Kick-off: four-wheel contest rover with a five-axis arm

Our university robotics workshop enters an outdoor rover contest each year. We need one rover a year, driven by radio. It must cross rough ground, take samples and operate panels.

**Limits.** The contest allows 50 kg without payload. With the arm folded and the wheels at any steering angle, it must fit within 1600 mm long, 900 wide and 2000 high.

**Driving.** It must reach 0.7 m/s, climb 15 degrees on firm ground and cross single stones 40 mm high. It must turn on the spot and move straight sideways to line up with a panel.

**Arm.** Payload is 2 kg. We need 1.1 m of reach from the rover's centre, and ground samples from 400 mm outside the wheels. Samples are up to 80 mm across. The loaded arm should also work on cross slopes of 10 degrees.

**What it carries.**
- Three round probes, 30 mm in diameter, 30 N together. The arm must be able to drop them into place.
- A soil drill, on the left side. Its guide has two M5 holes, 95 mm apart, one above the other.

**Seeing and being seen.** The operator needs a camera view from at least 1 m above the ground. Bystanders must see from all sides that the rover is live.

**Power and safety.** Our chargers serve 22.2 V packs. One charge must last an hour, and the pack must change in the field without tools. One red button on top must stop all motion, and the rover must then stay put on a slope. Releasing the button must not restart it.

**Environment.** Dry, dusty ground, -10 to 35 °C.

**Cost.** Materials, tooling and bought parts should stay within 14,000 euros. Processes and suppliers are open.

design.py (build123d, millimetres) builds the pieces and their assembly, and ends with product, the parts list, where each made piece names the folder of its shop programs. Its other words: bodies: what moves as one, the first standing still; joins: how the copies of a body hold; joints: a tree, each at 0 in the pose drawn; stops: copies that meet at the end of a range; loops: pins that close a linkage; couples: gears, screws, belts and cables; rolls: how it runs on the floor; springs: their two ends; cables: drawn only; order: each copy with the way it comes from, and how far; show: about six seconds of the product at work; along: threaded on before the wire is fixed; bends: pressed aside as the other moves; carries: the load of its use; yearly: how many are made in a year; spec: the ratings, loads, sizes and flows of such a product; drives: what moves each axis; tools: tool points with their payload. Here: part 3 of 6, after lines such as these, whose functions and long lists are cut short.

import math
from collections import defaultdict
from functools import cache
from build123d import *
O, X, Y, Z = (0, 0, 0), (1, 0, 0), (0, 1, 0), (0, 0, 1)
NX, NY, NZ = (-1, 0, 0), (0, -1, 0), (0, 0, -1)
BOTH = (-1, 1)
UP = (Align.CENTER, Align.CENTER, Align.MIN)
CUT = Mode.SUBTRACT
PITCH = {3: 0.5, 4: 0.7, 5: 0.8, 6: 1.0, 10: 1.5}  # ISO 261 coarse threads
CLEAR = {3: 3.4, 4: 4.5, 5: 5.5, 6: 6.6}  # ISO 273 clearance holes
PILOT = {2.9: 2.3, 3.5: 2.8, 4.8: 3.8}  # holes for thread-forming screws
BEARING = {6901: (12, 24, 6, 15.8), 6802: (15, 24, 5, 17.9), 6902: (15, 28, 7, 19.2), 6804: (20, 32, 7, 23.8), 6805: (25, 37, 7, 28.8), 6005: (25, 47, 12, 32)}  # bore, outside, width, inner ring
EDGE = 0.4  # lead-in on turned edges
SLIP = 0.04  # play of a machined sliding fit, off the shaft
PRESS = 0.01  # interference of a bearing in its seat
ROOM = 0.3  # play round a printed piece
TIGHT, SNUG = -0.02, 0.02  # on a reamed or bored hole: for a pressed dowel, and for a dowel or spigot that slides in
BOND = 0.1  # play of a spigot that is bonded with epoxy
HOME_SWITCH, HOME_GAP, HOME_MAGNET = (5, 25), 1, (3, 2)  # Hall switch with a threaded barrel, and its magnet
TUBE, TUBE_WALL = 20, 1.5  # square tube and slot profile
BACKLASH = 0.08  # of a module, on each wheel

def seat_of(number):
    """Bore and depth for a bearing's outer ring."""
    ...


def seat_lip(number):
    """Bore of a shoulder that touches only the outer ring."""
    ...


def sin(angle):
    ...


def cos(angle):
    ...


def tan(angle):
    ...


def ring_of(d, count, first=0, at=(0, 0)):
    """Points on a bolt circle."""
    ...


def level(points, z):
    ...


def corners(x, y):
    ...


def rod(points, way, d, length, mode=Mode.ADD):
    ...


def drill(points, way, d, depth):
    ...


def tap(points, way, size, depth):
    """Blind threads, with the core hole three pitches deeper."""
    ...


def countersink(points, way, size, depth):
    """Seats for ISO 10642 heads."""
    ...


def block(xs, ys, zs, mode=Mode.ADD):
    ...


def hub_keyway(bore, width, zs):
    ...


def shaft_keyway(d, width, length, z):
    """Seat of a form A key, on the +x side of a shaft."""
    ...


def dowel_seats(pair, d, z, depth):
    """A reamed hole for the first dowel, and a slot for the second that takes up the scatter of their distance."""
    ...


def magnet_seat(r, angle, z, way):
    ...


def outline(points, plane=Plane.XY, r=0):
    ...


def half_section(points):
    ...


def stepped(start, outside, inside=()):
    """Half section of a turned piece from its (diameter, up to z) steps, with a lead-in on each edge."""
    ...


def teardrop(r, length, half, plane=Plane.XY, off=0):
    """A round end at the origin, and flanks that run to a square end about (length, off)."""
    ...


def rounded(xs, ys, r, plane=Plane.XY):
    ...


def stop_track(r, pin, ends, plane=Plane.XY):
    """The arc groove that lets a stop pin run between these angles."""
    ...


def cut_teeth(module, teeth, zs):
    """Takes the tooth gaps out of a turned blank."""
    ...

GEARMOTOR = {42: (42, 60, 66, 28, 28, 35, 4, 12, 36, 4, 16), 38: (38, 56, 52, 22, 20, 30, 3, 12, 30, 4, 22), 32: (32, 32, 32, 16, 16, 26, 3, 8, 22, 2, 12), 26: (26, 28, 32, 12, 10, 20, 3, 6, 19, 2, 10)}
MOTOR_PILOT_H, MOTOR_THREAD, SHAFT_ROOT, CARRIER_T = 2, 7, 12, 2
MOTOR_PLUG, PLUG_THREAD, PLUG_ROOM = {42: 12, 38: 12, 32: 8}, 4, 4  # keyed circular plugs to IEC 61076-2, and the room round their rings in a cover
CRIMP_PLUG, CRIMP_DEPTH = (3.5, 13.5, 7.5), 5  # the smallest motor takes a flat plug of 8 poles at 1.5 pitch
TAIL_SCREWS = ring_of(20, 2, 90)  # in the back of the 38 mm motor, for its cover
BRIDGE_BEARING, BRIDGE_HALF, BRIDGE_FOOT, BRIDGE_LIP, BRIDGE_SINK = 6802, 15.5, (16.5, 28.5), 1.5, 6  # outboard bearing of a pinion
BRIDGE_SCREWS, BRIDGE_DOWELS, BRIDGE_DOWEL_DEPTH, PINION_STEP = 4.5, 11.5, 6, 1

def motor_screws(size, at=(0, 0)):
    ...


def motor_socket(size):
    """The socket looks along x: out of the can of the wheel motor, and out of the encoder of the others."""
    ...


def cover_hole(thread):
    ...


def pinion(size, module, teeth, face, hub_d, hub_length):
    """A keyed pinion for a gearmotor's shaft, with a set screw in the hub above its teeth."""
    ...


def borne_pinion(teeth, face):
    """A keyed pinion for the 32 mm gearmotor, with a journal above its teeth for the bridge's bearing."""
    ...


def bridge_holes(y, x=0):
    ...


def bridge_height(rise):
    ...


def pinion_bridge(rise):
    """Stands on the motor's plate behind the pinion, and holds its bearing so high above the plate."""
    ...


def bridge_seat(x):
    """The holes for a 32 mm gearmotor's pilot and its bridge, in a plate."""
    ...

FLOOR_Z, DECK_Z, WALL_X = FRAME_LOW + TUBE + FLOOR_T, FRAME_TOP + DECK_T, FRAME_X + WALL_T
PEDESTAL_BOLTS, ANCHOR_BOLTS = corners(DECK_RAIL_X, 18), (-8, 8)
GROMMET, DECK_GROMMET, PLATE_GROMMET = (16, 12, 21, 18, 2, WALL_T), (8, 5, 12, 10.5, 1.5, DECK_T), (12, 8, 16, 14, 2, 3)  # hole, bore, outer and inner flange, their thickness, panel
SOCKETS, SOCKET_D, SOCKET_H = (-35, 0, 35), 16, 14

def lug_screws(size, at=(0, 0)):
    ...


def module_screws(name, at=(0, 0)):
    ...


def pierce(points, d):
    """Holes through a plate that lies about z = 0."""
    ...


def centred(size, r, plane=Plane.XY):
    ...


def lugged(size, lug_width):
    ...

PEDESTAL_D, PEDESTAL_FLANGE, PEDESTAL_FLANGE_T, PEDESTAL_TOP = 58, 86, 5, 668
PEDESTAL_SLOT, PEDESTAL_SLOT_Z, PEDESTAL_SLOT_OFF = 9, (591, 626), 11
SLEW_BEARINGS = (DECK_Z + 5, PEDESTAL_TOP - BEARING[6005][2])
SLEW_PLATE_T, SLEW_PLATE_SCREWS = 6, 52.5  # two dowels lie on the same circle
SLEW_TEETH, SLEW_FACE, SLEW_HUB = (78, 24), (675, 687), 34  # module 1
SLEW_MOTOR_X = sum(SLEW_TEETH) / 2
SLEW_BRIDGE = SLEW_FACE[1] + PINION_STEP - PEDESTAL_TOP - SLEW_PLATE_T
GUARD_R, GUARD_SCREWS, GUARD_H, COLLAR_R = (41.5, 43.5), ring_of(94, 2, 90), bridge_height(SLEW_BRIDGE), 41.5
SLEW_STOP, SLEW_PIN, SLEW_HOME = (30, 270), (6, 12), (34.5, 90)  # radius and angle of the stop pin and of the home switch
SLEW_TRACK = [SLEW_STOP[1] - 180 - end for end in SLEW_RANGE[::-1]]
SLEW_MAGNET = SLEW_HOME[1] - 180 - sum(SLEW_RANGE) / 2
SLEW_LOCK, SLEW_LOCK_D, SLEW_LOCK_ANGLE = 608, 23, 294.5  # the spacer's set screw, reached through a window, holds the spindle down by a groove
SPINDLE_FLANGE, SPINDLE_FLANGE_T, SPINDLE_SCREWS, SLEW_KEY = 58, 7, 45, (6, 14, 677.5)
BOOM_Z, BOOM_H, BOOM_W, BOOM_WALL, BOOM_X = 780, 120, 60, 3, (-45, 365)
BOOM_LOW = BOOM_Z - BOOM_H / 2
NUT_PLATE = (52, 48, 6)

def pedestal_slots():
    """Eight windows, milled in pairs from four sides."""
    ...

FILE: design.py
@cache
def make_pedestal():
    seat, width = seat_of(6005)
    with BuildPart() as p:
        revolve(stepped(DECK_Z, [(PEDESTAL_FLANGE, DECK_Z + PEDESTAL_FLANGE_T), (PEDESTAL_D, PEDESTAL_TOP)], [(seat, SLEW_BEARINGS[0] + width), (45, SLEW_BEARINGS[1]), (seat, PEDESTAL_TOP)]), Axis.Z)
        for angle, off in pedestal_slots():
            with BuildSketch(Plane.YZ.rotated((0, 0, angle)).offset(PEDESTAL_D / 4)):
                with Locations((off, sum(PEDESTAL_SLOT_Z) / 2)):
                    SlotOverall(PEDESTAL_SLOT_Z[1] - PEDESTAL_SLOT_Z[0], PEDESTAL_SLOT, rotation=90)
            extrude(amount=PEDESTAL_D / 2, mode=CUT)
        drill(level(PEDESTAL_BOLTS, DECK_Z), Z, CLEAR[5], PEDESTAL_FLANGE_T)
        tap(level(ring_of(SLEW_PLATE_SCREWS, 4, 45), PEDESTAL_TOP), NZ, 3, 7)
        drill(level(ring_of(SLEW_PLATE_SCREWS, 2), PEDESTAL_TOP), NZ, 3 + TIGHT, 8)
    return p.part


@cache
def make_slew_plate():
    with BuildPart() as p:
        extrude(teardrop(GUARD_R[1], SLEW_MOTOR_X + BRIDGE_FOOT[1], 18), SLEW_PLATE_T / 2, both=True)
        rod(level(GUARD_SCREWS, -SLEW_PLATE_T / 2), Z, 11, SLEW_PLATE_T)
        pierce([(0, 0)], 43)
        countersink(level(ring_of(SLEW_PLATE_SCREWS, 4, 45) + motor_screws(32, at=(SLEW_MOTOR_X, 0)), SLEW_PLATE_T / 2), NZ, 3, SLEW_PLATE_T)
        dowel_seats(ring_of(SLEW_PLATE_SCREWS, 2), 3, -SLEW_PLATE_T / 2, SLEW_PLATE_T)
        bridge_seat(SLEW_MOTOR_X)
        pierce(ring_of(2 * SLEW_STOP[0], 1, SLEW_STOP[1]), SLEW_PIN[0] + TIGHT)
        pierce(ring_of(2 * SLEW_HOME[0], 1, SLEW_HOME[1]), HOME_SWITCH[0])
        pierce(GUARD_SCREWS, 3)
    return p.part


@cache
def make_slew_bridge():
    return pinion_bridge(SLEW_BRIDGE)


def gear_guard(radii, motor_x, high, closed=False):
    """A band round the wheel, which runs on along both flanks of the pinion's bridge, or right round it."""
    for r, off, mode in ((radii[1], ROOM + 1.5, Mode.ADD), (radii[0], ROOM, CUT)):
        rod([O], Z, 2 * r, high, mode)
        block((0, motor_x + (BRIDGE_FOOT[1] + off if closed else BRIDGE_FOOT[0] + 3)), (-BRIDGE_HALF - off, BRIDGE_HALF + off), (0, high), mode)


@cache
def make_slew_guard():
    with BuildPart() as p:
        rod(level(GUARD_SCREWS, 0), Z, 11, 4)
        gear_guard(GUARD_R, SLEW_MOTOR_X, GUARD_H)
        drill(level(GUARD_SCREWS, 0), Z, CLEAR[3], 4)
    return p.part

@cache
def make_slew_spindle():
    with BuildPart() as p:
        revolve(stepped(DECK_Z + 1, [(BEARING[6005][0], SLEW_FACE[1]), (34, BOOM_LOW - SPINDLE_FLANGE_T), (SPINDLE_FLANGE, BOOM_LOW)], [(13, BOOM_LOW)]), Axis.Z)
        revolve(rounded((SLEW_LOCK_D / 2, BEARING[6005][0]), (SLEW_LOCK - 2.6, SLEW_LOCK + 3.4), 0, Plane.XZ), Axis.Z, mode=CUT)
        shaft_keyway(BEARING[6005][0], *SLEW_KEY)
        drill(level(ring_of(SPINDLE_SCREWS, 4, 45), BOOM_LOW), NZ, CLEAR[5], SPINDLE_FLANGE_T)
    return p.part


@cache
def make_slew_spacer():
    with BuildPart() as p:
        revolve(stepped(SLEW_BEARINGS[0] + BEARING[6005][2], [(30, SLEW_LOCK - 6), (36, SLEW_LOCK + 6), (30, SLEW_BEARINGS[1])], [(25.2, SLEW_BEARINGS[1])]), Axis.Z)
        drill([(0, 0, SLEW_LOCK)], X, 5, 18)
    return p.part


@cache
def make_slew_gear():
    low, high = SLEW_FACE
    with BuildPart() as p:
        revolve(stepped(PEDESTAL_TOP, [(SLEW_HUB, low), (SLEW_TEETH[0] + 2, high)], [(BEARING[6005][0] + 0.02, high)]), Axis.Z)
        cut_teeth(1, SLEW_TEETH[0], SLEW_FACE)
        hub_keyway(BEARING[6005][0], SLEW_KEY[0], (PEDESTAL_TOP, high))
        extrude(stop_track(SLEW_STOP[0], SLEW_PIN[0], SLEW_TRACK, Plane.XY.offset(low)), PEDESTAL_TOP + SLEW_PIN[1] + 0.5 - low, mode=CUT)
        magnet_seat(SLEW_HOME[0], SLEW_MAGNET, low, Z)
    return p.part


@cache
def make_slew_pinion():
    return borne_pinion(SLEW_TEETH[1], SLEW_FACE[1] - SLEW_FACE[0])


@cache
def make_slew_collar():
    low, r = PEDESTAL_TOP + SLEW_PLATE_T + GUARD_H + 1, COLLAR_R
    with BuildPart() as p:
        revolve(half_section([(r - 2, low), (r, low), (r, BOOM_LOW - 5), (r - 5, BOOM_LOW), (SPINDLE_FLANGE / 2 + 0.1, BOOM_LOW), (SPINDLE_FLANGE / 2 + 0.1, BOOM_LOW - SPINDLE_FLANGE_T), (r - 2, BOOM_LOW - SPINDLE_FLANGE_T)]), Axis.Z)
    return p.part


@cache
def make_nut_plate():
    with BuildPart() as p:
        extrude(centred(NUT_PLATE, 4), NUT_PLATE[2] / 2, both=True)
        pierce(ring_of(SPINDLE_SCREWS, 4, 45), 5)
        pierce([(0, 0)], ELBOW_BUSH[1] + 0.1)  # for the bush that guards the slewing motor's cable
    return p.part


# ======== Boom and shoulder. x runs out from the slewing axis, y to the left, z up from the boom's middle
SHOULDER_X, SHOULDER_MODULE, SHOULDER_TEETH = 330, 1.5, (72, 18)
SHOULDER_MOTOR_X = SHOULDER_X - SHOULDER_MODULE * sum(SHOULDER_TEETH) / 2
BOOM_IN, BOOM_OUT = BOOM_W / 2 - BOOM_WALL, BOOM_W / 2
SHOULDER_FACE, SHOULDER_HUB, SPACER = (9, 23), -3, (20.1, 23.5, 4)  # from the boom's middle toward the arm
PINION_FACE, PINION_KEYWAY = (SHOULDER_FACE[0] - 1, SHOULDER_FACE[1] + 1), 27
PINION_NOSE, PINION_RUN_OUT = (19, 2), 5.5  # the hub's end, which runs free in the motor's plate, and the cross hole in which the blind keyway ends
SHOULDER_SEAT = (6804, 40, 58, 50, 8)  # bearing, spigot, flange, screw circle, screws
PINION_SEAT = (6901, 32, 48, 40, 3)  # the pinion passes its hole in the wall
SEAT_FLANGE_T, SEAT_LIP = 3, 2.5
MOTOR_PLATE_T, MOTOR_PLATE_SCREWS, MOTOR_HOLE = 3, corners(22, 26), 42
SHOULDER_RANGE = (-45, 125)
SHOULDER_MAGNET = (48, 120)  # radius and angle on the wheel
SHOULDER_HOME = ring_of(2 * SHOULDER_MAGNET[0], 1, SHOULDER_RANGE[1] - 3 + SHOULDER_MAGNET[1], (SHOULDER_X, 0))  # the switch closes at the top of the range
SHAFT_STUD, SHAFT_WASHER = (10, 30, 15), (10.5, 25, 4)  # thread, length, and depth in the shaft
BOOM_VENTS, BOOM_OUTLET = ring_of(70, 6, 30), (212, 14)
BOOM_CABLE_WAY = 20  # wider than the spindle's bore, so that no cable meets its edge
CAP_T, CAP_SPIGOT, CAP_SCREW, REAR_CAP_T = 28, 12, (6, 12), 5
SLED_DRIVER, SLED_LENGTH, SLED_BOSS = (58, 6), 104, 8.5  # from the boom's rear end
TAIL_SOCKETS, TAIL_WALL, TIE_W, TIE_T, BOOM_TIES = (-36, 0, 36), 2.5, 4.8, 1.2, (45, 205)
ARM_Y, CHEEK_IN, ARM_CHEEK_T = -68, 22, 8  # middle of the upper arm, and its cheeks from there
SHOULDER_KEY, CHEEK_KEY = 6, 59  # square ends, so that it bears on both cheeks in full
SHOULDER_KEYWAYS = [(SHOULDER_KEY, 25, (SHOULDER_FACE[1] + SHOULDER_HUB) / 2), (SHOULDER_KEY, 2 * (CHEEK_IN + ARM_CHEEK_T) + SHOULDER_KEY, -ARM_Y)]


@cache
def make_boom():
    with BuildPart() as p:
        with BuildSketch(Plane.YZ.offset(BOOM_X[0])):
            Rectangle(BOOM_W, BOOM_H)
            Rectangle(BOOM_W - 2 * BOOM_WALL, BOOM_H - 2 * BOOM_WALL, mode=CUT)
        extrude(amount=BOOM_X[1] - BOOM_X[0])
        wall = lambda side, points, d: drill([(x, side * BOOM_OUT, z) for x, z in points], (0, -side, 0), d, BOOM_WALL)
        for side in BOTH:
            wall(side, [(SHOULDER_X, 0)], SHOULDER_SEAT[1])
            wall(side, seat_screws(SHOULDER_SEAT, SHOULDER_X), 3)
            drill([(x, CAP_SCREW[1], side * BOOM_H / 2) for x in (BOOM_X[0] + CAP_SCREW[0], BOOM_X[1] - CAP_SCREW[0])], (0, 0, -side), 3.2, BOOM_WALL)
        wall(1, [(SHOULDER_MOTOR_X, 0)], MOTOR_HOLE)
        wall(1, [(SHOULDER_MOTOR_X + x, z) for x, z in MOTOR_PLATE_SCREWS], 3)
        wall(-1, [(SHOULDER_MOTOR_X, 0)], PINION_SEAT[1])
        wall(-1, seat_screws(PINION_SEAT, SHOULDER_MOTOR_X), 3)
        wall(-1, [(SHOULDER_MOTOR_X + x, z) for x, z in BOOM_VENTS], 9)
        wall(-1, SHOULDER_HOME, HOME_SWITCH[0])
        drill(level(ring_of(SPINDLE_SCREWS, 4, 45), -BOOM_H / 2), Z, CLEAR[5], BOOM_WALL)
        drill([(0, 0, -BOOM_H / 2)], Z, BOOM_CABLE_WAY, BOOM_WALL)
        drill([(*BOOM_OUTLET, -BOOM_H / 2)], Z, PLATE_GROMMET[0], BOOM_WALL)
    return p.part


def seat_screws(seat, x=0):
    return ring_of(seat[3], seat[4], 180 / seat[4], (x, 0))


def bearing_seat(seat, lip_bore):
    """A flanged housing in the boom's wall; z = 0 is the wall's outer face."""
    (outside, width), spigot, flange = seat_of(seat[0]), seat[1] - SLIP, seat[2]
    top = width - BOOM_WALL + SEAT_LIP
    with BuildPart() as p:
        revolve(stepped(-BOOM_WALL, [(spigot, 0), (flange, SEAT_FLANGE_T), (BEARING[seat[0]][1] + 6, top)], [(outside, width - BOOM_WALL), (lip_bore, top)]), Axis.Z)
        drill(level(seat_screws(seat), SEAT_FLANGE_T), NZ, CLEAR[3], SEAT_FLANGE_T)
    return p.part


@cache
def make_shoulder_seat():
    return bearing_seat(SHOULDER_SEAT, 28)


@cache
def make_pinion_seat():
    return bearing_seat(PINION_SEAT, 20)


def motor_plate_outline():
    return outline([(-32, -20), (-26, -33), (28, -33), (36, -16), (36, 16), (28, 33), (-26, 33), (-32, 20)], r=3)


@cache
def make_shoulder_motor_plate():
    """Its spigot sits in the wall, which is bored in line with the pinion's seat."""
    with BuildPart() as p:
        extrude(motor_plate_outline(), MOTOR_PLATE_T)
        rod([O], NZ, MOTOR_HOLE - SLIP, BOOM_WALL)
        chamfer(p.edges().group_by(Axis.Z)[0], EDGE)
        pierce([(0, 0)], GEARMOTOR[38][4] + SNUG)
        pierce(motor_screws(38), CLEAR[3])
        pierce(MOTOR_PLATE_SCREWS, CLEAR[3])
    return p.part


@cache
def make_shoulder_shaft():  # z points to the arm
    d, ends = BEARING[6804][0], (0.1 - BOOM_IN - BEARING[6804][2], CHEEK_IN + ARM_CHEEK_T - ARM_Y - 0.2)
    with BuildPart() as p:
        revolve(stepped(ends[0], [(d, -BOOM_IN), (SPACER[1], SHOULDER_HUB), (d, ends[1])]), Axis.Z)
        for key in SHOULDER_KEYWAYS:
            shaft_keyway(d, *key)
        tap([(0, 0, ends[0])], Z, SHAFT_STUD[0], SHAFT_STUD[2] + 1)
        tap([(0, 0, ends[1])], NZ, 6, 12)
    return p.part


@cache
def make_shoulder_gear():
    bore = BEARING[6804][0] + 0.02
    with BuildPart() as p:
        revolve(stepped(SHOULDER_HUB, [(36, SHOULDER_FACE[0]), (SHOULDER_MODULE * (SHOULDER_TEETH[0] + 2), SHOULDER_FACE[1])], [(bore, SHOULDER_FACE[1])]), Axis.Z)
        cut_teeth(SHOULDER_MODULE, SHOULDER_TEETH[0], SHOULDER_FACE)
        hub_keyway(bore, SHOULDER_KEY, (SHOULDER_HUB, SHOULDER_FACE[1]))
        drill(level(ring_of(68, 6, 30), SHOULDER_FACE[0]), Z, 23, SHOULDER_FACE[1] - SHOULDER_FACE[0])
        magnet_seat(*SHOULDER_MAGNET, SHOULDER_FACE[1], NZ)
    return p.part


@cache
def make_shoulder_pinion():  # z points to the arm
    """Its teeth lie beside its own bearing, which takes four fifths of their force off the motor."""
    (journal, _, width, ring), shaft, key = BEARING[PINION_SEAT[0]], GEARMOTOR[38][7], GEARMOTOR[38][9]
    start, end = MOTOR_PILOT_H + 3 - BOOM_OUT - MOTOR_PLATE_T, BOOM_IN + width
    with BuildPart() as p:
        revolve(stepped(start, [(PINION_NOSE[0], start + PINION_NOSE[1]), (20, PINION_FACE[0]), (SHOULDER_MODULE * (SHOULDER_TEETH[1] + 2), PINION_FACE[1]), (ring - 0.8, BOOM_IN), (journal + PRESS, end)], [(shaft, start + PINION_KEYWAY + 4), (0, end)]), Axis.Z)
        cut_teeth(SHOULDER_MODULE, SHOULDER_TEETH[1], PINION_FACE)
        drill([(0, 0, start + PINION_KEYWAY)], X, PINION_RUN_OUT, shaft)
        hub_keyway(shaft, key, (start, start + PINION_KEYWAY))
    return p.part


@cache
def make_shoulder_motor_cover():
    d, gearbox, motor, encoder = GEARMOTOR[38][:4]
    end = -gearbox - motor - encoder
    with BuildPart() as p:
        revolve(half_section([(0, end - 3), (d / 2, end - 3), (d / 2 + 3, end), (d / 2 + 3, end + 42), (d / 2 + 0.5, -gearbox - 10), (d / 2 - 1.3, -gearbox - 10), (d / 2 - 1.3, end), (0, end)]), Axis.Z)
        drill([(0, 0, motor_socket(38)[2])], X, cover_hole(MOTOR_PLUG[38]), d)
        drill(level(TAIL_SCREWS, end), NZ, CLEAR[3], 3)
    return p.part


def boom_cap(thick):
    """A hollow cap with its spigot along -x."""
    y, z = BOOM_IN - 0.2, BOOM_H / 2 - BOOM_WALL - 0.2
    block((0, thick), (-BOOM_OUT, BOOM_OUT), (-BOOM_H / 2, BOOM_H / 2))
    chamfer(edges().group_by(Axis.X)[-1], 2)
    block((-CAP_SPIGOT, 0), (-y, y), (-z, z))
    block((-CAP_SPIGOT, thick - TAIL_WALL), (1.8 - y, y - 1.8), (1.5 - z, z - 1.5), CUT)


def cap_lugs(y):
    z = BOOM_H / 2 - BOOM_WALL - 0.2
    for s in BOTH:
        block((-CAP_SPIGOT, 0), (y - 5, y + 5), (s * (z - 9), s * z))
        drill([(-CAP_SCREW[0], y, s * z)], (0, 0, -s), PILOT[2.9], 9)


@cache
def make_boom_nose():
    with BuildPart() as p:
        boom_cap(CAP_T)
        cap_lugs(CAP_SCREW[1])
        block((-CAP_SPIGOT, -CAP_SPIGOT / 2), (-BOOM_OUT, BOOM_OUT), (-15, 15), CUT)  # room for the tips of the seats' screws
    return p.part


def sled_screws():
    return [(x, 0, z) for x, z in module_screws("Motor driver", SLED_DRIVER)]


@cache
def make_boom_tail():
    """The rear cap, with the holes for the sockets and the sled that carries the driver of slew and shoulder; x points backward."""
    y = BOOM_IN - 0.2
    with BuildPart() as p:
        boom_cap(REAR_CAP_T)
        cap_lugs(-CAP_SCREW[1])
        drill([(0, 0, z) for z in TAIL_SOCKETS], X, SOCKET_D + ROOM, REAR_CAP_T)
        block((-SLED_LENGTH, -CAP_SPIGOT), (y - 1.8, y), (-24, 36))
        screws = [(-x, y, z) for x, _, z in sled_screws()]
        rod(screws, NY, 7, SLED_BOSS)
        drill(screws, NY, PILOT[2.9], SLED_BOSS)
    return p.part


@cache
def make_boom_tie():
    with BuildPart() as p:
        extrude(centred((BOOM_W + 2 * TIE_T, BOOM_H + 2 * TIE_T), TIE_T, Plane.YZ) - centred((BOOM_W, BOOM_H), 0, Plane.YZ), TIE_W / 2, both=True)
        block((-4, 4), (BOOM_OUT - 9, BOOM_OUT), (BOOM_H / 2, BOOM_H / 2 + 6))
    return p.part


@cache
def make_arm_tie():
    with BuildPart() as p:
        Cylinder(UPPER_D / 2 + TIE_T, TIE_W)
        block((UPPER_D / 2, UPPER_D / 2 + 6), (-4.5, 4.5), (-4, 4))
        Cylinder(UPPER_D / 2, 2 * TIE_W, mode=CUT)
    return p.part


# ======== Upper arm and elbow. x runs from the shoulder axis to the elbow's, y to the left of the tube's middle
UPPER, UPPER_D, ARM_WALL, ARM_TIES = 435, 60, 2, (82, 345)
UPPER_TUBE = (46, UPPER - 62)
PLUG_HEAD, PLUG_COLLAR, PLUG_SPIGOT, PLUG_SCREWS = 14, 3, 38, 13
CHEEK_SCREWS, CHEEK_DOWELS = 5.5, 14  # from the middle of a cheek
CHEEK_HALF = 20
ACTUATOR_D, ACTUATOR_LENGTH, ACTUATOR_SCREWS, ACTUATOR_REAR_SCREWS = 80, 72, 71, 44  # a housed size 17 strain wave actuator, 97 long overall
ACTUATOR_PILOT, ACTUATOR_SOCKET = (48, 6), 52
OUTPUT_D, OUTPUT_PILOT, OUTPUT_SCREWS = 38, 3, ring_of(27, 6)  # the output stands so deep in the knuckle, whose recess is bored in line with its pin
ELBOW_R, ELBOW_COVER_LOW, ELBOW_COVER_WALL = 42, 45, 1.5  # the cover is sized for the bought actuator
ELBOW_PIN, ELBOW_PIN_HOLE, ELBOW_BUSH = (8, 24), 7.98, (8, 10, 7.5, 15, 1)


def plug_holes(off):
    """From the sides into a plug's flats: the distance from the tube's end, and across."""
    return [(PLUG_COLLAR + PLUG_HEAD / 2, k * off) for k in BOTH]


def round_tube(d, length, holes, count):
    with BuildPart() as p:
        rod([O], Z, d, length)
        drill([O], Z, d - 2 * ARM_WALL, length)
        for z, size in holes:
            for x, y in ring_of(2, count):
                drill([(x * d / 2, y * d / 2, z)], (-x, -y, 0), size, 2 * ARM_WALL)
    return p.part


@cache
def make_upper_tube():
    length = UPPER_TUBE[1] - UPPER_TUBE[0]
    return round_tube(UPPER_D, length, [(z, 5.2) for z in (PLUG_SCREWS, length - PLUG_SCREWS)], 4)


@cache
def make_tube_plug():
    spigot, low = UPPER_D - 2 * ARM_WALL - BOND, -PLUG_COLLAR - PLUG_HEAD
    with BuildPart() as p:
        revolve(stepped(low, [(UPPER_D, 0), (spigot, PLUG_SPIGOT)], [(16, -PLUG_COLLAR), (spigot - 12, PLUG_SCREWS + 5), (spigot - 4, PLUG_SPIGOT)]), Axis.Z)
        for s in BOTH:
            block((-UPPER_D, UPPER_D), (s * CHEEK_IN, s * UPPER_D), (low, -PLUG_COLLAR), CUT)
            tap([(x, s * CHEEK_IN, -z) for z, x in plug_holes(CHEEK_SCREWS)], (0, -s, 0), 5, 9)
        drill([(x, -CHEEK_IN, -z) for z, x in plug_holes(CHEEK_DOWELS)], Y, 6 + TIGHT, 2 * CHEEK_IN)
        for x, y in ring_of(2, 4):
            drill([(x * spigot / 2, y * spigot / 2, PLUG_SCREWS)], (-x, -y, 0), 5, 8)
    return p.part


def cheek_dowels(reach):
    return [(reach - z, y) for z, y in plug_holes(CHEEK_DOWELS)]


def arm_cheek(r, reach):
    """A cheek with its axis at the origin, which ends against the plug's collar; reach is the tube's end."""
    extrude(teardrop(r, reach - PLUG_COLLAR, CHEEK_HALF), ARM_CHEEK_T / 2, both=True)
    pierce([(reach - z, y) for z, y in plug_holes(CHEEK_SCREWS)], CLEAR[5])
    dowel_seats(cheek_dowels(reach), 6, -ARM_CHEEK_T / 2, ARM_CHEEK_T)


@cache
def make_shoulder_cheek():
    bore = BEARING[6804][0] + 0.02
    with BuildPart() as p:
        arm_cheek(24, UPPER_TUBE[0])
        pierce([(0, 0)], bore)
        hub_keyway(bore, SHOULDER_KEY, (-ARM_CHEEK_T, ARM_CHEEK_T))
    return p.part


@cache
def make_elbow_drive_cheek():
    with BuildPart() as p:
        arm_cheek(ELBOW_R, UPPER - UPPER_TUBE[1])
        pierce([(0, 0)], ACTUATOR_PILOT[0] + SNUG)
        pierce(ring_of(ACTUATOR_SCREWS, 6, 30), CLEAR[4])
    return p.part


@cache
def make_elbow_idle_cheek():
    with BuildPart() as p:
        arm_cheek(12, UPPER - UPPER_TUBE[1])
        pierce([(0, 0)], ELBOW_BUSH[1])
    return p.part


@cache
def make_elbow_cover():
    """x points down the upper arm."""
    def section(inset):
        r = ELBOW_R - inset
        with BuildSketch() as s:
            Circle(r)
            add(rounded((-8, ELBOW_COVER_LOW - inset), (-r, r), 8 - inset) & rounded((0, 2 * r), (-r, r), 0))
        return s.sketch

    with BuildPart() as p:
        extrude(section(0), ACTUATOR_LENGTH + ELBOW_COVER_WALL)
        chamfer(p.edges().group_by(Axis.Z)[-1], 1)
        extrude(section(ELBOW_COVER_WALL), ACTUATOR_LENGTH, mode=CUT)
        drill([O], Z, 27, 2 * ACTUATOR_LENGTH)
        drill(level(ring_of(ACTUATOR_REAR_SCREWS, 4, 45), ACTUATOR_LENGTH), Z, CLEAR[3], ELBOW_COVER_WALL)
        drill([(ELBOW_COVER_LOW, 0, ACTUATOR_SOCKET)], NX, cover_hole(12), 2 * ELBOW_COVER_WALL)
    return p.part


@cache
def make_elbow_actuator():
    with BuildPart() as p:
        revolve(stepped(-ACTUATOR_PILOT[1], [(ACTUATOR_PILOT[0] - SNUG, 0), (ACTUATOR_D, ACTUATOR_LENGTH)], [(OUTPUT_D + 0.1, 10), (0, ACTUATOR_LENGTH)]), Axis.Z)
        drill([(ACTUATOR_D / 2, 0, ACTUATOR_SOCKET)], NX, 12, PLUG_THREAD + 1)
        drill(level(ring_of(ACTUATOR_SCREWS, 6, 30), 0), Z, 4, 9)
        drill(level(ring_of(ACTUATOR_REAR_SCREWS, 4, 45), ACTUATOR_LENGTH), NZ, 3, 8)
    return p.part


@cache
def make_elbow_encoder():
    with BuildPart() as p:
        revolve(stepped(ACTUATOR_LENGTH, [(26, ACTUATOR_LENGTH + 7), (12, ACTUATOR_LENGTH + 10)]), Axis.Z)
    return p.part


@cache
def make_elbow_output():
    with BuildPart() as p:
        revolve(stepped(OUTPUT_FACE, [(OUTPUT_D, 9.9)]), Axis.Z)
        drill(level(OUTPUT_SCREWS, OUTPUT_FACE), Z, 5, 12)
    return p.part


# ======== Forearm. x runs along its tube to the wrist axis; the elbow axis lies FORE_OFF below x = 0
FORE, FORE_OFF, FORE_D, FORE_TUBE = 254, 18, 35, (40, 166)
FORE_SPIGOT, FORE_SPIGOT_D, FORE_SCREWS = 32, FORE_D - 2 * ARM_WALL - BOND, 12
KNUCKLE_R, KNUCKLE_HALF, SPIGOT_BORE = 25, 18, 20
OUTPUT_FACE = KNUCKLE_HALF - OUTPUT_PILOT - CHEEK_IN - ARM_CHEEK_T  # from the elbow actuator's flange
JUNCTION_X, JUNCTION_Y, JUNCTION_Z, JUNCTION_SCREWS = (-46, 66), (34, 54), (-10, 36), (46, 58)
JUNCTION_WALL, JUNCTION_BOSS, JUNCTION_LID_SCREWS = 2, 4, [(-41, -5), (-41, 31), (61, 31)]
HAND_DRIVER, HAND_DRIVER_AT = (56, 34, 10), (2, sum(JUNCTION_Z) / 2)
FORK_BASE, WRIST_GAP, WRIST_R, WRIST_CHEEK_T, WRIST_CHEEK_SCREWS = 16, 30, 25, 6, 8.5
WRIST_DOWEL, WRIST_DOWELS = 8, 18  # diameter, and from the middle of a cheek: two holes, reamed right through the fork, put both bearings in line
WRIST_TEETH, WRIST_FACE, PINION_HUB = (52, 28), 7, (15, 6)  # module 1, for pitch and roll
WRIST_MOTOR = sum(WRIST_TEETH) / 2
WRIST_CAP, WRIST_LIP, WRIST_GEAR_SCREWS = (40, 3.5), seat_lip(6802), 30
WRIST_GEAR_THREAD, WRIST_GEAR_CORE = 6.8, 8.1  # depths in the block: the core holes stay clear of the roll bearings' seat
PITCH_BOSS, PITCH_GUARD_R, PITCH_GUARD_SCREWS = 1.5, (28, 29.5), [(35, s * 20.5) for s in BOTH]
WRIST_RANGE, WRIST_MAGNET = 100, (23.5, 43)  # radius, and angle below the tool
WRIST_HOME = ring_of(2 * WRIST_MAGNET[0], 1, 180 - WRIST_RANGE + 3 - WRIST_MAGNET[1])  # the switch closes at the bottom of the range
WRIST_FLAT, WRIST_FLAT_HALF = 1, 5


@cache
def make_elbow_knuckle():
    with BuildPart() as p:
        extrude(teardrop(KNUCKLE_R, FORE_TUBE[0], KNUCKLE_HALF, off=-FORE_OFF), KNUCKLE_HALF, both=True)
        rod([(FORE_TUBE[0], -FORE_OFF, 0)], X, FORE_SPIGOT_D, FORE_SPIGOT)
        chamfer(p.edges().group_by(Axis.X)[-1], EDGE)
        drill([(FORE_TUBE[0] + FORE_SCREWS, -FORE_OFF - FORE_D / 2, 0)], Y, 5, FORE_D)
        drill([(FORE_TUBE[0] + FORE_SPIGOT, -FORE_OFF, 0)], NX, SPIGOT_BORE, FORE_SPIGOT + 12)
        drill([(0, 0, -KNUCKLE_HALF)], Z, OUTPUT_D + SNUG, OUTPUT_PILOT)
        drill(level(OUTPUT_SCREWS, KNUCKLE_HALF), NZ, CLEAR[5], 2 * KNUCKLE_HALF)
        drill(level(OUTPUT_SCREWS, KNUCKLE_HALF), NZ, 9.5, 6)
        drill([(0, 0, KNUCKLE_HALF)], NZ, ELBOW_PIN_HOLE, 2 * KNUCKLE_HALF)
        drill([(x, -FORE_OFF, 0) for x in JUNCTION_SCREWS], Z, 4, FORE_D)
    return p.part


@cache
def make_forearm_tube():
    length = FORE_TUBE[1] - FORE_TUBE[0]
    with BuildPart() as p:
        add(round_tube(FORE_D, length, [(z, 5.2) for z in (FORE_SCREWS, length - FORE_SCREWS)], 2))
        drill([(0, -FORE_D / 2, x - FORE_TUBE[0]) for x in JUNCTION_SCREWS], Y, CLEAR[4], 2 * ARM_WALL)
    return p.part


@cache
def make_junction_box():
    """It holds the driver of wrist, roll and grip; the leads lie in notches under the lid."""
    (x0, x1), (y0, y1), (z0, z1), wall = JUNCTION_X, JUNCTION_Y, JUNCTION_Z, JUNCTION_WALL
    top, middle = y1 - wall, HAND_DRIVER_AT[1]
    with BuildPart() as p:
        block(JUNCTION_X, (y0, top), JUNCTION_Z)
        block((x0 + wall, x1 - wall), (y0 + wall, top), (z0 + wall, z1 - wall), CUT)
        block((FORE_TUBE[0] + ROOM, x1), (FORE_D / 2 - 2, y0 + wall), (-7, 7))
        drill([O], X, FORE_D, FORE)
        for points, y, depth in ((JUNCTION_LID_SCREWS, top, 9), (lug_screws(HAND_DRIVER, HAND_DRIVER_AT), y0 + wall + JUNCTION_BOSS, 5)):
            rod([(x, y, z) for x, z in points], NY, 7, y - y0)
            drill([(x, y, z) for x, z in points], NY, PILOT[2.9], depth)
        drill([(x, 0, 0) for x in JUNCTION_SCREWS], Y, CLEAR[4], y1)
        drill([(x, y1, 0) for x in JUNCTION_SCREWS], NY, 8, y1 - FORE_D / 2 - 7)
        for xs, half in (((x0, x0 + wall), 3.6), ((x1 - wall, x1), 8)):
            block(xs, (top - 10, top), (middle - half, middle + half), CUT)
    return p.part


@cache
def make_junction_lid():
    with BuildPart() as p:
        block(JUNCTION_X, (JUNCTION_Y[1] - JUNCTION_WALL, JUNCTION_Y[1]), JUNCTION_Z)
        chamfer(p.edges().group_by(Axis.Y)[-1], 1)
        drill([(x, JUNCTION_Y[1], z) for x, z in JUNCTION_LID_SCREWS], NY, 3.2, JUNCTION_WALL)
    return p.part


@cache
def make_hand_driver():
    with BuildPart() as p:
        lugged(HAND_DRIVER, 12)
    return p.part


@cache
def make_wrist_fork():
    with BuildPart() as p:
        block((-WRIST_R, WRIST_R), (-WRIST_GAP, WRIST_GAP), (-FORK_BASE, 0))
        rod([O], Z, FORE_SPIGOT_D, FORE_SPIGOT)
        chamfer(p.edges().group_by(Axis.Z)[-1], EDGE)
        drill([(0, 0, FORE_SPIGOT)], NZ, SPIGOT_BORE, FORE_SPIGOT + FORK_BASE)
        drill([(-FORE_D / 2, 0, FORE_SCREWS)], X, 5, FORE_D)
        for s in BOTH:
            tap([(k * WRIST_CHEEK_SCREWS, s * WRIST_GAP, -FORK_BASE / 2) for k in BOTH], (0, -s, 0), 5, 10)
        drill([(k * WRIST_DOWELS, -WRIST_GAP, -FORK_BASE / 2) for k in BOTH], Y, WRIST_DOWEL + TIGHT, 2 * WRIST_GAP)
    return p.part


def wrist_dowels():
    return [(FORE - FORE_TUBE[1] - FORK_BASE / 2, k * WRIST_DOWELS) for k in BOTH]


def wrist_cheek():
    """x points back to the elbow, z outward."""
    seat, width = seat_of(6802)
    extrude(teardrop(WRIST_R, FORE - FORE_TUBE[1], WRIST_R), WRIST_CHEEK_T / 2, both=True)
    pierce([(0, 0)], WRIST_LIP)
    drill([(0, 0, WRIST_CHEEK_T / 2)], NZ, seat, width)
    pierce([(FORE - FORE_TUBE[1] - FORK_BASE / 2, k * WRIST_CHEEK_SCREWS) for k in BOTH], CLEAR[5])
    dowel_seats(wrist_dowels(), WRIST_DOWEL, -WRIST_CHEEK_T / 2, WRIST_CHEEK_T)


@cache
def make_wrist_idle_cheek():
    with BuildPart() as p:
        wrist_cheek()
        pierce(WRIST_HOME, HOME_SWITCH[0])
    return p.part


@cache
def make_wrist_drive_cheek():
    with BuildPart() as p:
        wrist_cheek()
        bridge_seat(WRIST_MOTOR)
        pierce(PITCH_GUARD_SCREWS, 3)
        countersink(level(motor_screws(32, at=(WRIST_MOTOR, 0)), -WRIST_CHEEK_T / 2), Z, 3, WRIST_CHEEK_T)
    return p.part


# ======== Wrist block and roll axis. x runs along the tool from the wrist axis
BLOCK_HALF, BLOCK_FRONT, ROLL_BEARINGS, ROLL_SPACER, ROLL_HEAD = 20, 32, (12, 25), (15.1, 17.5, 6), 3
PITCH_BRIDGE = WRIST_GAP - BLOCK_HALF - PITCH_BOSS + PINION_STEP
ROLL_RANGE, ROLL_STOP, ROLL_PIN, ROLL_HOME = 170, (16.5, 90), (3, 10), (24, 180)  # radius and angle of the stop pin and of the home switch
ROLL_TRACK, ROLL_MAGNET = [ROLL_STOP[1] + s * ROLL_RANGE for s in BOTH], (ROLL_HOME[0] - 1.5, ROLL_HOME[1])
ROLL_PLATE, ROLL_PLATE_T, ROLL_PLATE_SCREWS = ((-29, 56), (-27, 27)), 5, corners(14, 14)
ROLL_COVER, ROLL_COVER_SCREWS = 18, [(z, s * 22.5) for z in (28, -22.5) for s in BOTH]
ROLL_GEAR_X, FLANGE_X, FLANGE_D, FLANGE_SCREWS, ROLL_KEY = 38, 60, 44, 31.5, (5, 16, 49)
PILLAR = 55


@cache
def make_wrist_block():
    """z is across the arm."""
    h, (seat, _) = BLOCK_HALF, seat_of(6902)
    with BuildPart() as p:
        extrude(teardrop(h, BLOCK_FRONT, h), h, both=True)
        drill([(0, 0, -h)], Z, BEARING[6802][0], 2 * h)
        drill([(0, h, 0)], NY, 5, h)
        for d, depth in ((4 - PITCH[4], WRIST_GEAR_CORE), (4, WRIST_GEAR_THREAD)):
            drill(level(ring_of(WRIST_GEAR_SCREWS, 4, 45), h), NZ, d, depth)
        drill([(BLOCK_FRONT, 0, 0)], NX, seat, BLOCK_FRONT - ROLL_BEARINGS[0])
        drill([(BLOCK_FRONT, 0, 0)], NX, seat_lip(6902), BLOCK_FRONT - ROLL_BEARINGS[0] + ROLL_HEAD + 0.5)
        magnet_seat(*WRIST_MAGNET, -h, Z)
        tap([(BLOCK_FRONT, y, z) for y, z in ROLL_PLATE_SCREWS], NX, 4, 8)
    return p.part


@cache
def make_wrist_shaft():
    d, end = BEARING[6802][0] - 0.01, WRIST_GAP + WRIST_CHEEK_T
    with BuildPart() as p:
        revolve(stepped(-end, [(d, end)]), Axis.Z)
        block((d / 2 - WRIST_FLAT, d), (-d, d), (-WRIST_FLAT_HALF, WRIST_FLAT_HALF), CUT)  # for the block's set screw
        for s in BOTH:
            tap([(0, 0, s * end)], (0, 0, -s), 6, 12)
    return p.part


@cache
def make_wrist_cap():
    with BuildPart() as p:
        revolve(stepped(0, [(17.5, 0.5), WRIST_CAP], [(CLEAR[6], WRIST_CAP[1])]), Axis.Z)
    return p.part


@cache
def make_pitch_gear():
    top = PITCH_BOSS + WRIST_FACE
    with BuildPart() as p:
        revolve(stepped(0, [(2 * BLOCK_HALF, PITCH_BOSS), (WRIST_TEETH[0] + 2, top)], [(BEARING[6802][0] + 0.02, top)]), Axis.Z)
        cut_teeth(1, WRIST_TEETH[0], (PITCH_BOSS, top))
        countersink(level(ring_of(WRIST_GEAR_SCREWS, 4, 45), top), NZ, 4, top)
    return p.part


@cache
def make_pitch_pinion():
    return borne_pinion(WRIST_TEETH[1], WRIST_FACE)


@cache
def make_pitch_bridge():
    return pinion_bridge(PITCH_BRIDGE)


@cache
def make_pitch_guard():
    """It lies on the inner face of the cheek, and shuts sand and fingers out of the mesh."""
    with BuildPart() as p:
        rod(level(PITCH_GUARD_SCREWS, 0), Z, 8, 3)
        gear_guard(PITCH_GUARD_R, WRIST_MOTOR, PITCH_BRIDGE, closed=True)
        drill(level(PITCH_GUARD_SCREWS, 0), Z, CLEAR[3], 3)
    return p.part


@cache
def make_roll_pinion():
    return pinion(26, 1, WRIST_TEETH[1], WRIST_FACE, *PINION_HUB)


@cache
def make_roll_plate():
    """x points up, to the motor."""
    with BuildPart() as p:
        extrude(rounded(*ROLL_PLATE, 6), ROLL_PLATE_T / 2, both=True)
        pierce([(0, 0)], seat_lip(6902))
        pierce([(WRIST_MOTOR, 0)], GEARMOTOR[26][4] + 0.2)
        pierce(ring_of(2 * ROLL_STOP[0], 1, ROLL_STOP[1]), ROLL_PIN[0] + TIGHT)
        pierce(ring_of(2 * ROLL_HOME[0], 1, ROLL_HOME[1]), HOME_SWITCH[0])
        countersink(level(ROLL_PLATE_SCREWS, ROLL_PLATE_T / 2), NZ, 4, ROLL_PLATE_T)
        countersink(level(motor_screws(26, at=(WRIST_MOTOR, 0)), ROLL_PLATE_T / 2), NZ, 3, ROLL_PLATE_T)
        pierce(ROLL_COVER_SCREWS, 3)
    return p.part


@cache
def make_roll_cover():
    (z0, z1), (_, y) = ROLL_PLATE
    with BuildPart() as p:
        extrude(rounded((z0 - 3, z1 + 3), (-y - 3, y + 3), 8), ROLL_COVER)
        chamfer(p.edges().group_by(Axis.Z)[-1], 2)
        for x, teeth in zip((0, WRIST_MOTOR), WRIST_TEETH):
            drill([(x, 0, 0)], Z, teeth + 4, ROLL_COVER - 2)
        drill([O], Z, FLANGE_D + 1, ROLL_COVER)
        drill(level(ROLL_COVER_SCREWS, 0), Z, CLEAR[3], ROLL_COVER)
        drill(level(ROLL_COVER_SCREWS, ROLL_COVER), NZ, 6.5, 2.5)
    return p.part


@cache
def make_roll_spindle():  # z is the tool's x
    d, end = BEARING[6902][0], FLANGE_X - 0.2
    with BuildPart() as p:
        revolve(stepped(ROLL_BEARINGS[0] - ROLL_HEAD, [(ROLL_SPACER[1], ROLL_BEARINGS[0]), (d, end)]), Axis.Z)
        shaft_keyway(d, *ROLL_KEY)
        tap([(0, 0, end)], NZ, 5, 11)
    return p.part

@cache
def make_roll_gear():
    """Its hub is the tool flange: 4 x M4 on a circle of 31.5."""
    bore, face = BEARING[6902][0] + 0.02, (ROLL_GEAR_X, ROLL_GEAR_X + WRIST_FACE)
    with BuildPart() as p:
        revolve(stepped(ROLL_GEAR_X, [(WRIST_TEETH[0] + 2, face[1]), (FLANGE_D, FLANGE_X)], [(bore, FLANGE_X)]), Axis.Z)
        cut_teeth(1, WRIST_TEETH[0], face)
        hub_keyway(bore, ROLL_KEY[0], (ROLL_GEAR_X, FLANGE_X))
        tap(level(ring_of(FLANGE_SCREWS, 4, 45), FLANGE_X), NZ, 4, 9)
        extrude(stop_track(ROLL_STOP[0], ROLL_PIN[0], ROLL_TRACK, Plane.XY.offset(ROLL_GEAR_X)), BLOCK_FRONT + ROLL_PIN[1] + 0.5 - ROLL_GEAR_X, mode=CUT)
        magnet_seat(*ROLL_MAGNET, ROLL_GEAR_X, Z)
    return p.part


# ======== Gripper. z runs along the tool from the wrist axis; the jaws move along x
GRIP_PLATE_Z, GRIP_PLATE_T, GRIP_WALL = FLANGE_X + PILLAR, 4, (176, 182)
GRIP_TEETH, GRIP_FACE, GRIP_PINION_Z = 36, 13, 206  # module 1
GRIP_SCREWS = [(x, s * 21) for x in (18, -15.5) for s in BOTH]
GRIP_MOTOR_X = -9 * math.pi  # nine pitches off the middle, so that both racks mesh alike
CARRIAGE, CARRIAGE_SCREWS, RAIL, RAIL_H, JAW_Y = (39.9, 20, 8), corners(8, 7.5), (9, 6.5), 10, -25  # miniature rail, size 9, with the long carriage
RACK_Z0, RACK_DEEP, JAW_RACK, JAW_TRAVEL = GRIP_WALL[1] + RAIL_H, 18, (-42, 92), 50
JAW_RACK_Y, RACK_GAPS = (JAW_Y - 7, 1 - GRIP_TEETH / 2), range(-12, 28)
RAIL_X, RAIL_HOLES, RAIL_SCREWS, RAIL_STOP = (-40, 80), range(-30, 80, 20), (-30, 30, 70), 10
FINGER_SCREWS, FINGER_T = (-35, -7), 8
PAD_Z, PAD_D, PAD_T, PAD_FACE_T = 258, 64, 10, 3
PAD_BACK = -0.1 - PAD_FACE_T - PAD_T


@cache
def make_gripper_plate():
    with BuildPart() as p:
        extrude(outline([(26, -28), (26, 28), (-30, 28), (-48, 14), (-48, -14), (-30, -28)], r=6), GRIP_PLATE_T / 2, both=True)
        countersink(level(ring_of(FLANGE_SCREWS, 4, 45), GRIP_PLATE_T / 2), NZ, 4, GRIP_PLATE_T)
        pierce(GRIP_SCREWS, CLEAR[4])
        pierce([(GRIP_MOTOR_X, 0)], GEARMOTOR[26][0] + 1)
    return p.part


@cache
def make_gripper_body():
    back, (wall, front), half = GRIP_PLATE_Z + GRIP_PLATE_T, GRIP_WALL, JAW_RACK[1] - RAIL_STOP - JAW_TRAVEL
    carriages = [(x, s * JAW_Y + y) for s in BOTH for x, y in CARRIAGE_SCREWS]
    with BuildPart() as p:
        extrude(rounded((-21, 24), (-26, 26), 5, Plane.XY.offset(back)), wall - back)
        extrude(outline([(half, -38), (half, 38), (-half, 38), (-half, 17), (-45, 13), (-45, -13), (-half, -17), (-half, -38)], Plane.XY.offset(wall), 2), front - wall)
        drill([(GRIP_MOTOR_X, 0, back)], Z, GEARMOTOR[26][0] + 1, wall - back)
        drill([(GRIP_MOTOR_X, 0, back)], Z, GEARMOTOR[26][4] + ROOM, front - back)
        countersink(level(motor_screws(26, at=(GRIP_MOTOR_X, 0)), front), NZ, 3, front - wall)
        drill(level(GRIP_SCREWS, back), Z, 5, 11)
        drill(level(carriages, wall), Z, CLEAR[3], front - wall)
        drill(level(carriages, wall + 0.5), NZ, 6.2, wall + 0.5 - back)
        drill([(6, 0, back)], Z, 22, wall - back)
    return p.part


@cache
def make_grip_pinion():
    return pinion(26, 1, GRIP_TEETH, GRIP_FACE, 16, 7)


@cache
def make_jaw_rack():
    pitch_y, gap = -GRIP_TEETH / 2, (math.pi / 2 + BACKLASH) / 2
    with BuildPart() as p:
        block(JAW_RACK, JAW_RACK_Y, (RACK_Z0, RACK_Z0 + RACK_DEEP))
        with BuildSketch(Plane.XY.offset(RACK_Z0)):
            with Locations(*[(k * math.pi, pitch_y) for k in RACK_GAPS]):
                Polygon((1.25 * tan(20) - gap, -1.25), (gap - 1.25 * tan(20), -1.25), (gap + 1.1 * tan(20), 1.1), (-gap - 1.1 * tan(20), 1.1), align=None)
        extrude(amount=RACK_DEEP, mode=CUT)
        tap([(x, JAW_Y, RACK_Z0) for x in (*RAIL_SCREWS, JAW_RACK[1] - RAIL_STOP / 2)], Z, 3, 7)
        tap([(x, JAW_Y, RACK_Z0 + RACK_DEEP) for x in FINGER_SCREWS], NZ, 4, 10)
    return p.part


@cache
def make_jaw_rail():
    with BuildPart() as p:
        block(RAIL_X, (JAW_Y - RAIL[0] / 2, JAW_Y + RAIL[0] / 2), (RACK_Z0 - RAIL[1], RACK_Z0))
        for s in BOTH:
            block(RAIL_X, (JAW_Y + s * 3.7, JAW_Y + s * RAIL[0]), (RACK_Z0 - 4.5, RACK_Z0 - 3), CUT)
        drill([(x, JAW_Y, RACK_Z0) for x in RAIL_HOLES], NZ, 3.5, RAIL[1])
        drill([(x, JAW_Y, RACK_Z0 - RAIL[1]) for x in RAIL_HOLES], Z, 6, 3.5)
    return p.part


@cache
def make_jaw_carriage():
    low = GRIP_WALL[1]
    with BuildPart() as p:
        block((-CARRIAGE[0] / 2, CARRIAGE[0] / 2), (JAW_Y - CARRIAGE[1] / 2, JAW_Y + CARRIAGE[1] / 2), (low, low + CARRIAGE[2]))
        block(RAIL_X, (JAW_Y - RAIL[0] / 2 - 0.02, JAW_Y + RAIL[0] / 2 + 0.02), (RACK_Z0 - RAIL[1] - 0.02, RACK_Z0), CUT)
        for s in BOTH:
            block((-CARRIAGE[0] / 2, CARRIAGE[0] / 2), (JAW_Y + s * 3.72, JAW_Y + s * 5), (RACK_Z0 - 4.48, RACK_Z0 - 3.02))
        drill([(x, JAW_Y + y, low) for x, y in CARRIAGE_SCREWS], Z, 3, 3)
    return p.part


@cache
def make_jaw_stop():
    with BuildPart() as p:
        block((JAW_RACK[1] - RAIL_STOP, JAW_RACK[1]), (JAW_RACK_Y[0], JAW_RACK_Y[1] - 1), (GRIP_WALL[0], RACK_Z0))
        drill([(JAW_RACK[1] - RAIL_STOP / 2, JAW_Y, RACK_Z0)], NZ, CLEAR[3], RACK_Z0 - GRIP_WALL[0])
        drill([(JAW_RACK[1] - RAIL_STOP / 2, JAW_Y, GRIP_WALL[0])], Z, 6, 2)
    return p.part


@cache
def make_finger():
    root, (y0, y1), back = RACK_Z0 + RACK_DEEP, JAW_RACK_Y, PAD_BACK - 14
    with BuildPart() as p:
        block((JAW_RACK[0], 0), (y0, y1 - 1), (root, root + FINGER_T))
        extrude(outline([(y1 - 1, root), (y0, root), (y0, root + 22), (-8, PAD_Z + 6), (6, PAD_Z - 8), (y1 - 1, root + FINGER_T)], Plane.YZ.offset(back)), PAD_BACK - back)
        rod([(PAD_BACK, 0, PAD_Z)], NX, 24, PAD_BACK - back)
        with Locations(Plane((back, 0, PAD_Z), z_dir=NX)):
            Cone(12, 6, 18, align=UP)
        drill([(PAD_BACK, 0, PAD_Z)], NX, CLEAR[4], 40)
        drill([(PAD_BACK - 6, 0, PAD_Z)], NX, 7.5, 40)
        drill([(x, JAW_Y, root) for x in FINGER_SCREWS], Z, CLEAR[4], FINGER_T)
    return p.part


@cache
def make_jaw_pad():
    with BuildPart() as p:
        rod([O], Z, PAD_D, PAD_T)
        fillet(p.edges().group_by(Axis.Z)[0], 4)
        drill([O], Z, PILOT[3.5], PAD_T)
    return p.part


@cache
def make_pad_rubber():
    with BuildPart() as p:
        Cylinder(PAD_D / 2, PAD_FACE_T)
    return p.part


# ======== Where each copy sits, what it moves with, and when it goes in
PLACES, BODIES, JOINS = defaultdict(list), defaultdict(list), []
JOINTS, LOOPS, STOPS, SPRINGS, BENDS, COUPLES, DRIVES, WHEELS = [], [], [], [], [], [], [], []


def xyz(v):
    return [round(c, 4) for c in v]


class Frame:
    """Axes of a sub-assembly. The left and front corners are mirror images: what they hold is symmetric about its own y = 0."""

    def __init__(self, origin=O, x=X, y=Y, z=Z):
        self.origin, self.x, self.y, self.z = map(Vector, (origin, x, y, z))

    def way(self, d):
        d = Vector(d)
        return self.x * d.X + self.y * d.Y + self.z * d.Z

    def point(self, p):
        return self.origin + self.way(p)

    def moved(self, p, x=X, z=Z):
        return Frame(self.point(p), self.way(x), self.way(Vector(z).cross(Vector(x))), self.way(z))

    def turned(self, p, axis, angle):
        return self.moved(p, *(Vector(v).rotate(Axis(O, axis), angle) for v in (X, Z)))


WORLD = Frame()


def back(way):
    return -Vector(way)


class Stage:
    """The steps that build one sub-assembly."""

    def __init__(self, name, frame=WORLD, body="chassis"):
        self.name, self.steps = name, []
        self.on(frame, body)

    def on(self, frame, body=None):
        self.frame, self.body = frame, body or self.body

    def copy(self, piece, at=O, z=Z, x=None, y=None, body=None):
        """A copy with its z, or for a flat plate its x and y, along these ways."""
        z_dir = self.frame.way(x).cross(self.frame.way(y)) if y else self.frame.way(z)
        x_dir = self.frame.way(x or (Z if abs(Vector(z).X) > 0.99 else Vector(X) - Vector(z) * Vector(z).X))
        PLACES[piece].append(Location(Plane(self.frame.point(at), x_dir=x_dir, z_dir=z_dir)))
        name = f"{piece}-{len(PLACES[piece])}"
        BODIES[body or self.body].append(name)
        return name

    def step(self, names, way, travel, **words):
        self.steps.append({"put": names, **({"from": xyz(self.frame.way(way).normalized()), "travel": travel} if self.steps and way else {}), **words})
        return names

    def detour(self, *moves):
        """The last step's way out goes on by these moves."""
        last = self.steps[-1]
        last["path"] = [xyz(Vector(last.pop("from")) * last.pop("travel"))] + [xyz(self.frame.way(move)) for move in moves]

    def tie(self, piece, at, z, x, round_about):
        JOINS.append([self.step([self.copy(piece, at, z, x)], None, 0, in_place="tied")[0], round_about, "tie"])

    def put(self, piece, at=O, z=Z, x=None, y=None, way=None, travel=60, body=None, **join):
        """Places one copy, from its own +z unless way is given; join=copy holds it there."""
        name = self.step([self.copy(piece, at, z, x, y, body)], way or z, travel)[0]
        for how, other in join.items():
            JOINS.append([name, other, how])
        return name

    def many(self, piece, points, z, travel, x=None):
        return self.step([self.copy(piece, p, z, x) for p in points], z, travel)

    def screws(self, piece, points, way):
        return self.many(piece, points, way, float(piece.rpartition("x")[2]) + 2)

    def set_in(self, piece, points, way, how, *hosts):
        """Nuts and rivets that are pressed or upset in their holes."""
        names = self.many(piece, points, way, 12)
        JOINS.extend([name, host, how] for name in names for host in hosts)

    def rivet_nuts(self, points, way, tube):
        self.set_in("Rivet nut M4", points, way, "crimp", tube)

    def sleeves(self, points, way):
        """Crush sleeves, flush with the face that looks this way."""
        self.step([self.copy("Crush sleeve", p, back(way)) for p in points], way, TUBE)

    def bolts(self, piece, points, way, grip, x=None, nut="Lock"):
        """Screws with nuts behind the work: flange nuts on a slot or a sleeve."""
        names = self.screws(piece, points, way)
        self.many(f"{nut} nut M" + piece.rpartition("M")[2][0], [Vector(p) - Vector(way) * grip for p in points], back(way), float(piece.rpartition("x")[2]) - grip + 2, x)
        return names

    def mount(self, stage, way, travel):
        self.steps.append({"group": stage.name, "steps": stage.steps})
        self.steps.append({"put": ["@" + stage.name], "from": xyz(self.frame.way(way).normalized()), "travel": travel})

    def bearing(self, number, at, z, way, travel, inner_body, housing=None, outer_body=None):
        rings = [self.copy(f"Bearing {number} inner", at, z, body=inner_body), self.copy(f"Bearing {number} outer", at, z, body=outer_body)]
        if housing:
            JOINS.append([rings[1], housing, "press"])
        return self.step(rings, way, travel)

    def pins(self, piece, tips, way, host):
        names = self.screws(piece, tips, way)
        JOINS.extend([name, host, "press"] for name in names)
        return names

    def magnet(self, r, angle, z, way, host):
        self.put("Home magnet", *level(ring_of(2 * r, 1, angle), z), way, way=back(way), travel=6, glue=host)

    def home_switch(self, face, way, seat, out):
        """It is screwed in until it stands its gap off the face that carries the magnet, and locked by a nut on the seat that looks out."""
        self.put("Home switch", Vector(face) + Vector(way) * HOME_GAP, way, travel=HOME_SWITCH[1] + 2)
        self.put("Switch nut", seat, out, travel=HOME_SWITCH[1])

    def gearmotor(self, size, at, z, x, key, shaft_body, travel=45, socket=X):
        parts = [self.copy(f"Gearmotor {size}", at, z, x), self.copy(f"Gearmotor {size} shaft", at, z, key, body=shaft_body), self.copy(f"Gearmotor {size} encoder", at, z, socket)]
        return self.step(parts, back(z), travel)[:2]

    def motor_plug(self, size, at, z, socket=X):
        out, _, along = motor_socket(size)
        place = Vector(at) + Vector(socket) * out + Vector(z) * along
        if size in MOTOR_PLUG:
            self.put(f"Motor plug M{MOTOR_PLUG[size]}", place, socket, travel=PLUG_THREAD + 12)
        else:
            self.put("Crimp plug", place, socket, z, travel=CRIMP_DEPTH + 2, press=f"Gearmotor {size} encoder-{len(PLACES[f'Gearmotor {size} encoder'])}")

    def bridged_motor(self, plate, thick, key, body, socket=X):
        """The frame lies on the plate's face, with z along the motor's shaft and x away from the wheel."""
        motor = self.gearmotor(32, (0, 0, -thick), Z, X, (cos(key), sin(key), 0), body, socket=socket)
        self.motor_plug(32, (0, 0, -thick), Z, socket)
        self.screws("Countersunk screw M3x12", level(motor_screws(32), 0), Z)
        self.pins("Dowel 3x10", level(bridge_holes(BRIDGE_DOWELS), -thick), Z, plate)
        return motor

    def bridge(self, axis, rise, face, key, screw):
        """The pinion is pressed into its bearing at the bench, and slides on to the motor's shaft with its bridge."""
        h, body = Stage(f"{axis.lower()} bridge", self.frame, self.body), f"{axis.lower()} pinion"
        rings = h.bearing(BRIDGE_BEARING, (0, 0, rise), Z, NZ, rise + 8, body, h.put(f"{axis} bridge"))
        small = h.put(f"{axis} pinion", (0, 0, rise - PINION_STEP - face), Z, (cos(key), sin(key), 0), way=NZ, travel=25, body=body, press=rings[0])
        self.mount(h, Z, 80)
        self.screws(screw, level(bridge_holes(BRIDGE_SCREWS), bridge_height(rise) - BRIDGE_SINK), Z)
        return small

    def pinion(self, piece, size, at, z, key, way, reach, body):
        name = self.put(piece, at, z, key, way=way, travel=30, body=body)
        self.put("Set screw M3x4", Vector(at) + Vector(z) * reach - Vector(key) * (GEARMOTOR[size][7] / 2 - 0.01 + 4), back(key), travel=8, body=body)
        return name


def hinge(name, on, moves, frame, at, axis, **words):
    JOINTS.append({"name": name, "type": "hinge", "on": on, "moves": moves, "at": xyz(frame.point(at)), "axis": xyz(axis), **words})


def stopped(between):
    """The last joint ends on these two copies."""
    STOPS.extend({"joint": JOINTS[-1]["name"], "at": end, "between": between} for end in JOINTS[-1]["range"])


def meshing(line, tooth, teeth):
    """Angle of a pinion's tooth, from the angles of the centre line and of a tooth of its wheel."""
    return line + 180 + (180 + (line - tooth) * teeth[0]) / teeth[1]


def geared(joint, rotor, teeth, gears, motor, rated, peak, speed):
    COUPLES.append({"follows": rotor, "drive": joint, "ratio": -teeth[0] / teeth[1], "between": gears})
    DRIVES.append({"joint": joint, "by": motor, "rated": rated, "peak": peak, "speed": speed, "brake": True})


CORNERS = {f"{end} {side}": Frame(O, (sx, 0, 0), (0, sy, 0)) for end, sx in (("front", -1), ("rear", 1)) for side, sy in (("left", -1), ("right", 1))}


def in_plane(points, y):
    return [(x, y, z) for x, z in points]


def on_wall(points, x):
    return [(x, y, z) for y, z in points]
